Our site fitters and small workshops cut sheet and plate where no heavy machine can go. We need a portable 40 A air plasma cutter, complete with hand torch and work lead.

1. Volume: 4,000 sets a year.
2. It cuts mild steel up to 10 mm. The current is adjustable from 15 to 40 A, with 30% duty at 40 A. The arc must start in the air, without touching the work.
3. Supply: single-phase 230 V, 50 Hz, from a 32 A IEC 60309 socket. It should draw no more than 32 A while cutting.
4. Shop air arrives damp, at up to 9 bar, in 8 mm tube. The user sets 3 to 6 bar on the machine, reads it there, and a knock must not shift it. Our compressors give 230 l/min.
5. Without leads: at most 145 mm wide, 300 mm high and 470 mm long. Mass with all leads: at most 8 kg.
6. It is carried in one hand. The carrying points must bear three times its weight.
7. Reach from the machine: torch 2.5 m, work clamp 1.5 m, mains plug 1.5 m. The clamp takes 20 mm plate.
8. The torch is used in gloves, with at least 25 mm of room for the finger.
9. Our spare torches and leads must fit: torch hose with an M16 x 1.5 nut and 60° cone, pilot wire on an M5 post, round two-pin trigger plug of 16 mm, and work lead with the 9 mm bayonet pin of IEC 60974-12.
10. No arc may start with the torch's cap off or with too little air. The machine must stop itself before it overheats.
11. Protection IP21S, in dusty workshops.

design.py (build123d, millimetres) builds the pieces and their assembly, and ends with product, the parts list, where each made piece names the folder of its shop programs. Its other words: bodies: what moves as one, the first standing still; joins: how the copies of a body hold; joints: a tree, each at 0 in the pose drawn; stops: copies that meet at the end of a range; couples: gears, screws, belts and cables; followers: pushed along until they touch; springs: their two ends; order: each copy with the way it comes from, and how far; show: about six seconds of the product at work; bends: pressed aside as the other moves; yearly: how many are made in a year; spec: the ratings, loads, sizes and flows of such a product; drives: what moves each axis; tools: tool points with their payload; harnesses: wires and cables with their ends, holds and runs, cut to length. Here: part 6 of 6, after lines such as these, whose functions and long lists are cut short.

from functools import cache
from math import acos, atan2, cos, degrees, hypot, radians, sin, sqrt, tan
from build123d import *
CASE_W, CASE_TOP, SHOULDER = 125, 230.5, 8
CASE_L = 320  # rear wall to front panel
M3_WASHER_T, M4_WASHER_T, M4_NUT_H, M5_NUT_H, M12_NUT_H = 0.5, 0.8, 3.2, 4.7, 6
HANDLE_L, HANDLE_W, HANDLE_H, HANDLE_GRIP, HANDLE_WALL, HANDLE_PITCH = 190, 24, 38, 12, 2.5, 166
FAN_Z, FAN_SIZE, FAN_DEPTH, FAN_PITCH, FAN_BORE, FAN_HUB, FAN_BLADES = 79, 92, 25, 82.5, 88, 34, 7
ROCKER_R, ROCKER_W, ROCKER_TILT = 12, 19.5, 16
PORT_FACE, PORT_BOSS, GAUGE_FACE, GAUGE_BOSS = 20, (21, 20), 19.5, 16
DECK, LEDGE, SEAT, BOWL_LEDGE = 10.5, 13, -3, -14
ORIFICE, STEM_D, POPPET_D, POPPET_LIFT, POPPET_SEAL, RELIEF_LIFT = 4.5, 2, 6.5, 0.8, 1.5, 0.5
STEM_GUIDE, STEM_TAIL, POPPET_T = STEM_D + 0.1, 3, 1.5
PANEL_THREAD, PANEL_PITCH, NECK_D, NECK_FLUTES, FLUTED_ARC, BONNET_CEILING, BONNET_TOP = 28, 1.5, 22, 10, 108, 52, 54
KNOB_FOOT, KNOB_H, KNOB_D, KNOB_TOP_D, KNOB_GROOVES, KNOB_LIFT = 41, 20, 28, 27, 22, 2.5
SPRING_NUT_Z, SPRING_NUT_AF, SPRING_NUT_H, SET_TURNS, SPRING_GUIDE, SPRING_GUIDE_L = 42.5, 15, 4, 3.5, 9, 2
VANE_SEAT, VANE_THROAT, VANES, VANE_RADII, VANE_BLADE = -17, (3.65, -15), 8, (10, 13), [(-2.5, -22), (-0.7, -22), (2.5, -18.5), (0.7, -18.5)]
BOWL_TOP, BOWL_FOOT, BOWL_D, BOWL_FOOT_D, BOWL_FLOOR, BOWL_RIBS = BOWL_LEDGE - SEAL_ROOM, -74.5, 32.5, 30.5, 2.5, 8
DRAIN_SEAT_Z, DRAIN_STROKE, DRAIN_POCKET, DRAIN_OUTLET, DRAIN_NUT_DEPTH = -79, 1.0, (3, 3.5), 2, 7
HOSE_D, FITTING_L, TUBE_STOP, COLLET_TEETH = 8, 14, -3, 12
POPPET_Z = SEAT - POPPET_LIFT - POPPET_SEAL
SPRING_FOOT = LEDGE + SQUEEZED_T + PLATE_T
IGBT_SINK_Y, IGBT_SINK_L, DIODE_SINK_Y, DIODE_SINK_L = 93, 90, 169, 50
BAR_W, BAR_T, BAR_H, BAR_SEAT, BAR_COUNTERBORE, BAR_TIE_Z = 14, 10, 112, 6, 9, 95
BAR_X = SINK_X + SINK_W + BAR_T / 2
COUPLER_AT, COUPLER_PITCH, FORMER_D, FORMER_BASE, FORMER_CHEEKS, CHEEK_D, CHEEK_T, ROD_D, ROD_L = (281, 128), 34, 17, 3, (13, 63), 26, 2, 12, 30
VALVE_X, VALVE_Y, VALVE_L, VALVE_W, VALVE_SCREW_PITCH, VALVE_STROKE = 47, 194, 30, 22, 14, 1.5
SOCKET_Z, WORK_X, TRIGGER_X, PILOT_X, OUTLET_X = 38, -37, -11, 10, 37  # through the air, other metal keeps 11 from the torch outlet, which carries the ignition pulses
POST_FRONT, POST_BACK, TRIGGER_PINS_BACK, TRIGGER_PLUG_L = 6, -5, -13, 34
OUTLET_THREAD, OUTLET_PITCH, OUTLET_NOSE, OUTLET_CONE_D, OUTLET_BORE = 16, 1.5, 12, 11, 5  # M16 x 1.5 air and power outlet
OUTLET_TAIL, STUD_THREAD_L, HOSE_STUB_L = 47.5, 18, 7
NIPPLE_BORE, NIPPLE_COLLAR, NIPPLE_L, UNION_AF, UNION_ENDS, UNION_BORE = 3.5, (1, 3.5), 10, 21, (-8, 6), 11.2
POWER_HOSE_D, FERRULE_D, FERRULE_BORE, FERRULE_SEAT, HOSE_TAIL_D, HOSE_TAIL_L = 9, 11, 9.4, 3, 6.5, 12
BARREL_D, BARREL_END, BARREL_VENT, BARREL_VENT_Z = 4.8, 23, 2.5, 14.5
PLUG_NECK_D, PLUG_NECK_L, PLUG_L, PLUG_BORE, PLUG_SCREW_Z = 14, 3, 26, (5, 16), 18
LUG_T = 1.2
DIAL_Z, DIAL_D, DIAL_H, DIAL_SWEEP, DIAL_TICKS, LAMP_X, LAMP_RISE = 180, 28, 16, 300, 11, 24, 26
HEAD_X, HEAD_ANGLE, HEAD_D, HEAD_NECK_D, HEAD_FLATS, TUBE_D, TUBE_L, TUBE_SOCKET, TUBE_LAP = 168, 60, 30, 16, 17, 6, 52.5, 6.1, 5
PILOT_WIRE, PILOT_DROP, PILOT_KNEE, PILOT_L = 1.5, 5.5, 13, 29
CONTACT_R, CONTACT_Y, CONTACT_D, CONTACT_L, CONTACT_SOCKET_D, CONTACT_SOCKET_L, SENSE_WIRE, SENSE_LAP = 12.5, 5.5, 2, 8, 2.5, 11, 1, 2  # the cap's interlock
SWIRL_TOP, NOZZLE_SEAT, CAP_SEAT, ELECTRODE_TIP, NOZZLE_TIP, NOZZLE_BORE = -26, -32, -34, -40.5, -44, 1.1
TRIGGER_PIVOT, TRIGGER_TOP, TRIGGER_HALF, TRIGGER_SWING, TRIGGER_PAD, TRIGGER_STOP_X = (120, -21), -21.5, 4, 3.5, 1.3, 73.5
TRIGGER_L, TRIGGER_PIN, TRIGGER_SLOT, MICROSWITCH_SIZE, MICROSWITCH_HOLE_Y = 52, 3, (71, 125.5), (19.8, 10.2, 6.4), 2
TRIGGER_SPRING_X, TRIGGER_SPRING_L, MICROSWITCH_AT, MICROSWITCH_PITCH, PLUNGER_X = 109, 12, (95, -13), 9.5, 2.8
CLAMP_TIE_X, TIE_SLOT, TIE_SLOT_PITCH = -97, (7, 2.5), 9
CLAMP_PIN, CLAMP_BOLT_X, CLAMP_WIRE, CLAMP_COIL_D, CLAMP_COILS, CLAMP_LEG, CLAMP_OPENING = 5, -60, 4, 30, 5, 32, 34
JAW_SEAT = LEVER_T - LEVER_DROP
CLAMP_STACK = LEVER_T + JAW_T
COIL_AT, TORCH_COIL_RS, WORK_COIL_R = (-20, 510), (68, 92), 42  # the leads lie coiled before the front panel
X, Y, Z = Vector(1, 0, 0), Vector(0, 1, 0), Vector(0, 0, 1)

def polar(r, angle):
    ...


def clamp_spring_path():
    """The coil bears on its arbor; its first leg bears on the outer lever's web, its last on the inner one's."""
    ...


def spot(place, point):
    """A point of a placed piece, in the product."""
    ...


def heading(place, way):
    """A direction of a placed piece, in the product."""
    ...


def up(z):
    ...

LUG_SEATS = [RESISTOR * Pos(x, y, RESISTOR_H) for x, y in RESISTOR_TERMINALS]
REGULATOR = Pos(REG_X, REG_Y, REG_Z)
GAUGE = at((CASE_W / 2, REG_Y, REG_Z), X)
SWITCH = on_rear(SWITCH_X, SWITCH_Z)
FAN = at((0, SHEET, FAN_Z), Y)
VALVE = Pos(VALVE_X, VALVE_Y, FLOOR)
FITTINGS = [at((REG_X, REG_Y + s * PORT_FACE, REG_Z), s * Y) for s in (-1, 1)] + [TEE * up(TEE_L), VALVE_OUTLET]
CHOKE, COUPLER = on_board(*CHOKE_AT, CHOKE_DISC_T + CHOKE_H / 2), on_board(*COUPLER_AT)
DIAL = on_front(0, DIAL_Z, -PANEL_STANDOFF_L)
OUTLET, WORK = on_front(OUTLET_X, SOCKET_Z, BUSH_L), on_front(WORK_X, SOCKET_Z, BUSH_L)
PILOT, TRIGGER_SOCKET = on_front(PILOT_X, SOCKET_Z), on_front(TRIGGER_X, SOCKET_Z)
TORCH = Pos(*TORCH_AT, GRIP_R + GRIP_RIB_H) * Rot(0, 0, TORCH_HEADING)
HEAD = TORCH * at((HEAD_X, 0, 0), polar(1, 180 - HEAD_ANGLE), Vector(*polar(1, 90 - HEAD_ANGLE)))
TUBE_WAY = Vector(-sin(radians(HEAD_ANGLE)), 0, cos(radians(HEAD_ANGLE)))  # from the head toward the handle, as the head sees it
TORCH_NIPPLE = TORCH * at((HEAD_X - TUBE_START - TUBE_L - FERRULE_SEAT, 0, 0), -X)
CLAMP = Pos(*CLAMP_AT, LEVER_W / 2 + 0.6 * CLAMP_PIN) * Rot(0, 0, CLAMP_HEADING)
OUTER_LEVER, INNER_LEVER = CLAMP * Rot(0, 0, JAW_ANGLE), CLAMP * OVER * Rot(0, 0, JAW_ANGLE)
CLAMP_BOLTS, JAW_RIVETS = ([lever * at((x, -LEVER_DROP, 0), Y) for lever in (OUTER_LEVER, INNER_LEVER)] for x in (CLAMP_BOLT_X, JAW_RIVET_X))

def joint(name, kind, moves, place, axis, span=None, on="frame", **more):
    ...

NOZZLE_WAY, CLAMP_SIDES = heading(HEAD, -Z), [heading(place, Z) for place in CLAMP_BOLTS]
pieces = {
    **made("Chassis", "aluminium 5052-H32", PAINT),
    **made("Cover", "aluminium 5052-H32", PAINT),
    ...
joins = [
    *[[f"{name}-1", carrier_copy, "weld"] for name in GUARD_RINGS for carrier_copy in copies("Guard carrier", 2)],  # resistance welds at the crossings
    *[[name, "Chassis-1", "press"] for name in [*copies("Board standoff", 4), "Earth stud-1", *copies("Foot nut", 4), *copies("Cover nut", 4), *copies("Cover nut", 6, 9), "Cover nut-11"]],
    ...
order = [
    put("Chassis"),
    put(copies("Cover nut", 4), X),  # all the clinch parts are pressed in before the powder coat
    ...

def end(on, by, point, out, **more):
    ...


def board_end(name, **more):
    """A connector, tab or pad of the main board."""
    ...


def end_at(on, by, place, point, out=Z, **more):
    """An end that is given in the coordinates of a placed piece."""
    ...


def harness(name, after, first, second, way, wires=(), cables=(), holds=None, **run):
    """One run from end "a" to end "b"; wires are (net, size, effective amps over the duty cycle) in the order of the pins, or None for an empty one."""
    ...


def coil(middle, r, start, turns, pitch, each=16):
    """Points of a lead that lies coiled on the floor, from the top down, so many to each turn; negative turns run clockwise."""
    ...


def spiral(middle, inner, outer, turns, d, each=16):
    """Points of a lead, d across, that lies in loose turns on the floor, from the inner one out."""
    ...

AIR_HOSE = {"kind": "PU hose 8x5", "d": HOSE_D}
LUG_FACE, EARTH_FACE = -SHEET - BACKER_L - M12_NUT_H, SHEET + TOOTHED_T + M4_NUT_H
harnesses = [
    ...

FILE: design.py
    harness("Electrode", "Bar foot screw-2", end_at("Coupling winding", "lead", COUPLER, (0, -FORMER_D / 2 - 3.5, FORMER_CHEEKS[1] - 4), -Y),
            end("Torch outlet", "ring M12", (OUTLET_X, CASE_L + LUG_FACE, SOCKET_Z), Z, row=list(-Y)), [80], [("ELECTRODE", "6 mm2 silicone white", 30)]),
    harness("Work", "Bar foot screw-2", board_end("plus"), end("Work socket", "ring M12", (WORK_X, CASE_L + LUG_FACE, SOCKET_Z), Z, row=list(-Y)),
            [125, [-14, 286, 56], [-14, 304, 74]], [("WORK", "6 mm2 silicone red", 30)]),
    harness("Pilot feed", "Bar screw-4", board_end("resistor in"), end_at("Pilot resistor", "ring M4", LUG_SEATS[1], (0, 0, 0), polar(1, 215), row=list(-Z)),
            [42], [("PILOT_SW", "1.5 mm2 silicone red", 8)]),
    harness("Pilot return", "Bar screw-4", end_at("Pilot resistor", "ring M4", LUG_SEATS[0], (0, 0, 0), polar(1, 235), row=list(-Z)), board_end("resistor out"),
            [39], [("PILOT_R", "1.5 mm2 silicone red", 8)]),
    harness("Pilot", "@igniter", board_end("pilot", after="Former nut-2"),
            end("Pilot post", "ring M5", spot(PILOT, (0, 0, POST_BACK - M5_NUT_H)), -Z, row=list(-Y), after="Pilot post nut-1"), [85, [-22, 280, 27], [4, 292, 17]], [("PILOT", "1.5 mm2 silicone red", 8)]),
    harness("Inlet hose", "@igniter", end_at("Air fitting-2", "fitting", FITTINGS[1], (0, 0, TUBE_STOP)), end_at("Air fitting-3", "fitting", FITTINGS[2], (0, 0, TUBE_STOP)),
            [175, [9, 16, 182], [34, 68, 157], "tie", 120, [45, 102, 40]], cables=[{**AIR_HOSE, "kind": "blue PU hose 8x5"}],
            holds={"tie": {"tie": "Sink bar-1", "at": [BAR_X + (BAR_T + HOSE_D) / 2 + 0.5, IGBT_SINK_Y, BAR_TIE_Z], "along": list(-Z)}}),
    harness("Outlet hose", "@igniter", end_at("Air fitting-4", "fitting", FITTINGS[3], (0, 0, TUBE_STOP)), end_at("Outlet fitting", "fitting", OUTLET, (0, 0, -OUTLET_TAIL - 9), -Z),
            [89, [49, 245, 31]], cables=[{**AIR_HOSE, "kind": "red PU hose 8x5"}]),

    {"name": "Torch lead", "after": "Trigger spring-1",
     "ends": {"nipple": end_at("Lead nipple", "fitting", OUTLET, (0, 0, OUTLET_NOSE + NIPPLE_L + BARREL_END), after="Hose ferrule-1"),
              "plug": end_at("Trigger plug", "solder", TRIGGER_SOCKET, (0, 0, TRIGGER_PLUG_L), pitch=2),
              "post": end("Pilot post", "ring M5", spot(PILOT, (0, 0, POST_FRONT)), Z, row=list(Y)),
              "tube": end_at("Torch nipple", "fitting", TORCH_NIPPLE, (0, 0, BARREL_END), after="Hose ferrule-2"),
              "anode": end_at("Pilot conductor", "solder", TORCH, (HEAD_X - PILOT_L, -PILOT_DROP, 0), -X),
              **{f"cap {k}": end_at(f"Sense conductor-{k}", "solder", HEAD, TUBE_WAY * PILOT_L + Y * side * CONTACT_Y, TUBE_WAY) for k, side in enumerate((-1, 1), 1)},
              "switch": end_at("Microswitch", "lead", TORCH, (MICROSWITCH_AT[0] - MICROSWITCH_SIZE[0] / 2, MICROSWITCH_AT[1] + MICROSWITCH_HOLE_Y, 0), -X, row=list(Z), pitch=2)},
     "holds": {"fork": {"at": [43, 446, 33], "along": [0.25, 1, -0.25]},
               "boot": {"by": "Torch boot-1", "at": spot(TORCH, (-8, 0, 0)), "along": heading(TORCH, X)},
               "split": {"at": spot(TORCH, (40, 0, 0)), "along": heading(TORCH, X)}},
     "runs": [["nipple", 58, "fork"], ["plug", 113, "fork"], ["post", 142, [12, 345, 62], "fork"],
              {"via": ["fork", 2640, *spiral(COIL_AT, *TORCH_COIL_RS, 5, 12), "boot", 48, "split"], "cover": "black sleeve"},
              ["split", 47.5, "tube"], ["split", 48, "switch"], ["split", 105, spot(TORCH, (85, -5, 6.5)), spot(TORCH, (116, -5.5, 5.8)), "anode"],
              *[["split", 101, spot(TORCH, (85, 1, z)), spot(TORCH, (116, 1, z)), f"cap {k}"] for k, z in enumerate((8, -8), 1)]],
     "cables": [{"kind": "black air hose 9x6 with a 6 mm2 copper strand inside", "d": POWER_HOSE_D, "from": "nipple", "to": "tube", "cores": [["ELECTRODE", "1", "1", "black 6 mm2", 30]]}],
     "wires": [["PILOT", "post.1", "anode.1", "1 mm2 silicone red", 8], ["TRIG_A", "plug.1", "switch.1", "AWG22 red", 0.02], ["CAP", "switch.2", "cap 1.1", "AWG22 black", 0.02],
               ["TRIG_B", "plug.2", "cap 2.1", "AWG22 black", 0.02]]},
    harness("Work lead", "@work plug", end_at("Work plug", "screw", WORK, (0, 0, PLUG_L), after="Bayonet stud-1"),
            end("Clamp screw", "ring M5", spot(CLAMP_BOLTS[0], (0, 0, CLAMP_STACK)), heading(OUTER_LEVER, -X), row=CLAMP_SIDES[0], after="Clamp screw-1"),
            [1848, [-42, 415, 39], [-55, 460, 43], *coil(COIL_AT, WORK_COIL_R, 180, -6, 7, 24), [-60, 545, 15], [-53, 600, 18], "tie", 26.3],
            [("WORK", "10 mm2 flex black", 30)],
            holds={"tie": {"tie": "Outer clamp lever-1", "at": spot(OUTER_LEVER, (CLAMP_TIE_X, JAW_SEAT + 3.3, 0)), "along": heading(OUTER_LEVER, X)}}, dressed=True),
    harness("Jaw braid", "Clamp screw-2",  # it feeds the inner jaw, past the pivot and the spring
            *[end_at(f"Clamp screw-{k}", "ring M5", place, (0, 0, CLAMP_STACK + lugs * LUG_T), X, row=heading(place, Z)) for k, (place, lugs) in enumerate(zip(CLAMP_BOLTS, (1, 0)), 1)],
            [66], [("WORK", "6 mm2 flex braid black", 30)]),
]

product = {
    "name": "Inverter plasma cutter, 40 A, with pilot arc",
    "yearly": 4000,
    "pieces": pieces,
    "bodies": {
        "frame": ["Chassis-1"],
        "fan rotor": ["Fan rotor-1"],
        "rocker": ["Mains rocker-1"],
        "adjusting screw": ["Adjusting screw-1", "Knob screw-1", "Stop washer-1", "Stop screw-1"],
        "pressure knob": ["Pressure knob-1"],
        "spring nut": ["Spring nut-1"],
        "poppet": ["Valve stem-1", "Poppet seal-1"],
        "diaphragm": ["Relief seat-1", "Diaphragm plate-1"],
        "drain pin": ["Drain pin-1"],
        "needle": ["Gauge needle-1"],
        "valve plunger": ["Solenoid plunger-1"],
        "current knob": ["Current knob-1", "Dial bush-1", "Dial screw-1", "Potentiometer shaft-1"],
        "trigger": ["Trigger-1"],
        "switch plunger": ["Microswitch plunger-1"],
        "clamp lever": ["Inner clamp lever-1", "Clamp jaw-2", "Jaw rivet-2", "Clamp screw-2", "Clamp nut-2"],
    },
    "joins": joins,
    "joints": [
        joint("fan", "hinge", "fan rotor", FAN * up(FAN_DEPTH / 2), Y),
        joint("mains switch", "hinge", "rocker", SWITCH, Z, [0, 2 * ROCKER_TILT], holds_by=["Mains switch-1", "Mains rocker-1"]),
        joint("pressure", "hinge", "adjusting screw", REGULATOR * up(BONNET_CEILING), -Z, [-360 * SET_TURNS, 360 * SET_TURNS],
              after={"knob lift": KNOB_LIFT}, holds_by=["Adjusting screw-1", "Bonnet-1"]),
        joint("knob lift", "slide", "pressure knob", REGULATOR * up(BONNET_TOP), Z, [0, KNOB_LIFT], on="adjusting screw", holds_by=["Knob friction ring-1", "Pressure knob-1"]),
        joint("spring nut", "slide", "spring nut", REGULATOR * up(SPRING_NUT_Z), -Z, [-SET_TURNS, SET_TURNS]),
        joint("diaphragm", "slide", "diaphragm", REGULATOR * up(LEDGE), Z, [0, POPPET_LIFT + RELIEF_LIFT], holds_by="load"),
        joint("poppet", "slide", "poppet", REGULATOR * up(DECK), Z, [0, POPPET_LIFT]),
        joint("drain", "slide", "drain pin", REGULATOR * up(BOWL_FOOT), -Z, [0, DRAIN_STROKE], holds_by="load"),
        joint("gauge", "hinge", "needle", GAUGE * up(-6), -X, [0, 270], holds_by="load"),
        joint("air valve", "slide", "valve plunger", VALVE * up(VALVE_W + 8), Z, [0, VALVE_STROKE]),
        joint("current", "hinge", "current knob", DIAL * up(10), -Y, [-DIAL_SWEEP / 2, DIAL_SWEEP / 2], holds_by=["Potentiometer-1", "Potentiometer shaft-1"]),
        joint("trigger", "hinge", "trigger", TORCH * Pos(*TRIGGER_PIVOT), -Z, [0, TRIGGER_SWING]),
        joint("microswitch", "slide", "switch plunger", TORCH * Pos(MICROSWITCH_AT[0] + PLUNGER_X, MICROSWITCH_AT[1] - 4), heading(TORCH, Y), [0, 1.6]),
        joint("work clamp", "hinge", "clamp lever", CLAMP, Z, [0, CLAMP_OPENING]),
    ],
    "couples": [{"follows": "spring nut", "drive": "pressure", "ratio": 1 / 360, "between": ["Spring nut-1", "Adjusting screw-1"], "left": True}],
    "followers": [
        {"joint": "poppet", "between": ["Valve stem-1", "Relief seat-1"], "toward": 1},
        {"joint": "microswitch", "between": ["Microswitch plunger-1", "Trigger-1"], "toward": -1},
    ],
    "stops": [
        {"joint": "knob lift", "at": 0, "between": ["Pressure knob-1", "Bonnet-1"]},
        {"joint": "knob lift", "at": KNOB_LIFT, "between": ["Pressure knob-1", "Knob screw-1"]},
        {"joint": "spring nut", "at": -SET_TURNS, "between": ["Spring nut-1", "Adjusting screw-1"]},
        {"joint": "spring nut", "at": SET_TURNS, "between": ["Spring nut-1", "Stop washer-1"]},
        {"joint": "diaphragm", "at": 0, "between": ["Relief seat-1", "Regulator body-1"]},
        {"joint": "drain", "at": 0, "between": ["Drain pin-1", "Drain head-1"]},
        {"joint": "drain", "at": DRAIN_STROKE, "between": ["Drain pin-1", "Drain nozzle-1"]},
        {"joint": "trigger", "at": 0, "between": ["Trigger-1", "Lower torch shell-1"]},
        {"joint": "trigger", "at": TRIGGER_SWING, "between": ["Trigger-1", "Lower torch shell-1"]},
        {"joint": "work clamp", "at": 0, "between": ["Clamp jaw-2", "Clamp jaw-1"]},
    ],
    "bends": [["Diaphragm-1", "Relief seat-1"]],
    "springs": [
        {"copy": "Main spring-1", "from": ["diaphragm", spot(REGULATOR, (0, 0, SPRING_FOOT))], "to": ["spring nut", spot(REGULATOR, (0, 0, SPRING_NUT_Z))]},
        {"copy": "Poppet spring-1", "from": ["frame", spot(REGULATOR, (0, 0, VANE_SEAT))], "to": ["poppet", spot(REGULATOR, (0, 0, POPPET_Z - POPPET_T))]},
        {"copy": "Drain spring-1", "from": ["frame", spot(REGULATOR, (0, 0, DRAIN_SEAT_Z - DRAIN_POCKET[1]))], "to": ["drain pin", spot(REGULATOR, (0, 0, DRAIN_SEAT_Z + DRAIN_STROKE))]},
        {"copy": "Trigger spring-1", "from": ["trigger", spot(TORCH, (TRIGGER_SPRING_X, TRIGGER_TOP, 0))],
         "to": ["frame", spot(TORCH, (TRIGGER_SPRING_X, TRIGGER_TOP + TRIGGER_SPRING_L, 0))]},
        {"copy": "Clamp spring-1", "from": ["frame", spot(CLAMP, clamp_spring_path() @ 0)], "to": ["clamp lever", spot(CLAMP, clamp_spring_path() @ 1)]},
    ],
    "drives": [
        {"joint": "fan", "by": ["Fan frame-1", "Fan rotor-1"], "rated": 0.008, "peak": 0.016, "speed": 25200, "brake": False},
        {"joint": "air valve", "by": ["Solenoid valve-1", "Solenoid plunger-1"], "rated": 10, "peak": 15, "speed": 100, "brake": False},
    ],
    "tools": [{"on": "Nozzle-1", "at": spot(HEAD, (0, 0, NOZZLE_TIP)), "payload_kg": 0}],  # the arc leaves here; the torch carries no load
    "order": order,
    "harnesses": harnesses,
    "show": [
        {"move": {"work clamp": 28, "knob lift": KNOB_LIFT, "drain": DRAIN_STROKE, "diaphragm": POPPET_LIFT, "gauge": 130}, "seconds": 0.8},
        {"move": {"work clamp": 0, "pressure": 360, "gauge": 160}, "seconds": 1.2},
        {"move": {"knob lift": 0, "mains switch": 2 * ROCKER_TILT}, "seconds": 0.5},
        {"move": {"fan": 720, "current": DIAL_SWEEP / 2}, "seconds": 1, "steady": True},
        {"move": {"fan": 1080, "trigger": TRIGGER_SWING, "air valve": VALVE_STROKE, "diaphragm": 0.2, "gauge": 142}, "seconds": 0.4, "steady": True},
        {"move": {"fan": 2700}, "light": True, "seconds": 1.8, "steady": True},
        {"move": {"fan": 3060, "trigger": 0}, "seconds": 0.4, "steady": True},
        {"move": {"fan": 3420, "air valve": 0, "diaphragm": POPPET_LIFT, "gauge": 160}, "seconds": 0.4, "steady": True},
    ],
    "spec": {
        "volts": 230, "ip": 21,
        "watts": 5980,
        "grams": 7400,
        "size": [None, None, CASE_TOP + HANDLE_H],
        "mates": [["Air fitting-1", "push-in 8", spot(FITTINGS[0], (0, 0, FITTING_L)), list(-Y)], ["Regulator body-1", "G1/4 port", spot(FITTINGS[0], (0, 0, 0)), list(-Y)],
                  ["Regulator body-1", "G1/8 port", spot(REGULATOR, (GAUGE_FACE, 0, 0)), list(X)], ["Torch outlet-1", "M16x1.5"]],
        "loads": [{"on": "Handle-1", "newtons": 260, "way": list(Z), "at": [0, CASE_L / 2, CASE_TOP + HANDLE_H]},  # three times the weight
                  {"in": "Bowl-1", "bar": 10}, {"in": "Regulator body-1", "bar": 10}],
        "work": [{"drive": "pressure", "by": "hand", "out": "spring nut", "travel": 2 * SET_TURNS, "newtons": 320}],
        "flows": [{"of": "air", "bar": 6, "in": spot(FITTINGS[0], (0, 0, 0)), "out": spot(FITTINGS[1], (0, 0, 0)), "open": {"diaphragm": 0}, "shut": {"diaphragm": POPPET_LIFT}, "bore": 3},
                  {"of": "air", "bar": 6, "in": spot(FITTINGS[2], (0, 0, 0)), "out": spot(FITTINGS[3], (0, 0, 0)), "open": {"air valve": VALVE_STROKE}, "shut": {"air valve": 0}, "bore": 3},
                  {"of": "air", "bar": 6, "in": spot(OUTLET, (0, 0, -OUTLET_TAIL - 10)), "out": spot(OUTLET, (0, 0, OUTLET_NOSE + NIPPLE_L + BARREL_VENT_Z)), "bore": 3},
                  {"of": "air", "bar": 4.5, "in": spot(HEAD, TUBE_WAY * TUBE_L), "out": spot(HEAD, (0, 0, NOZZLE_TIP + 0.5)), "bore": NOZZLE_BORE}],
    },
}
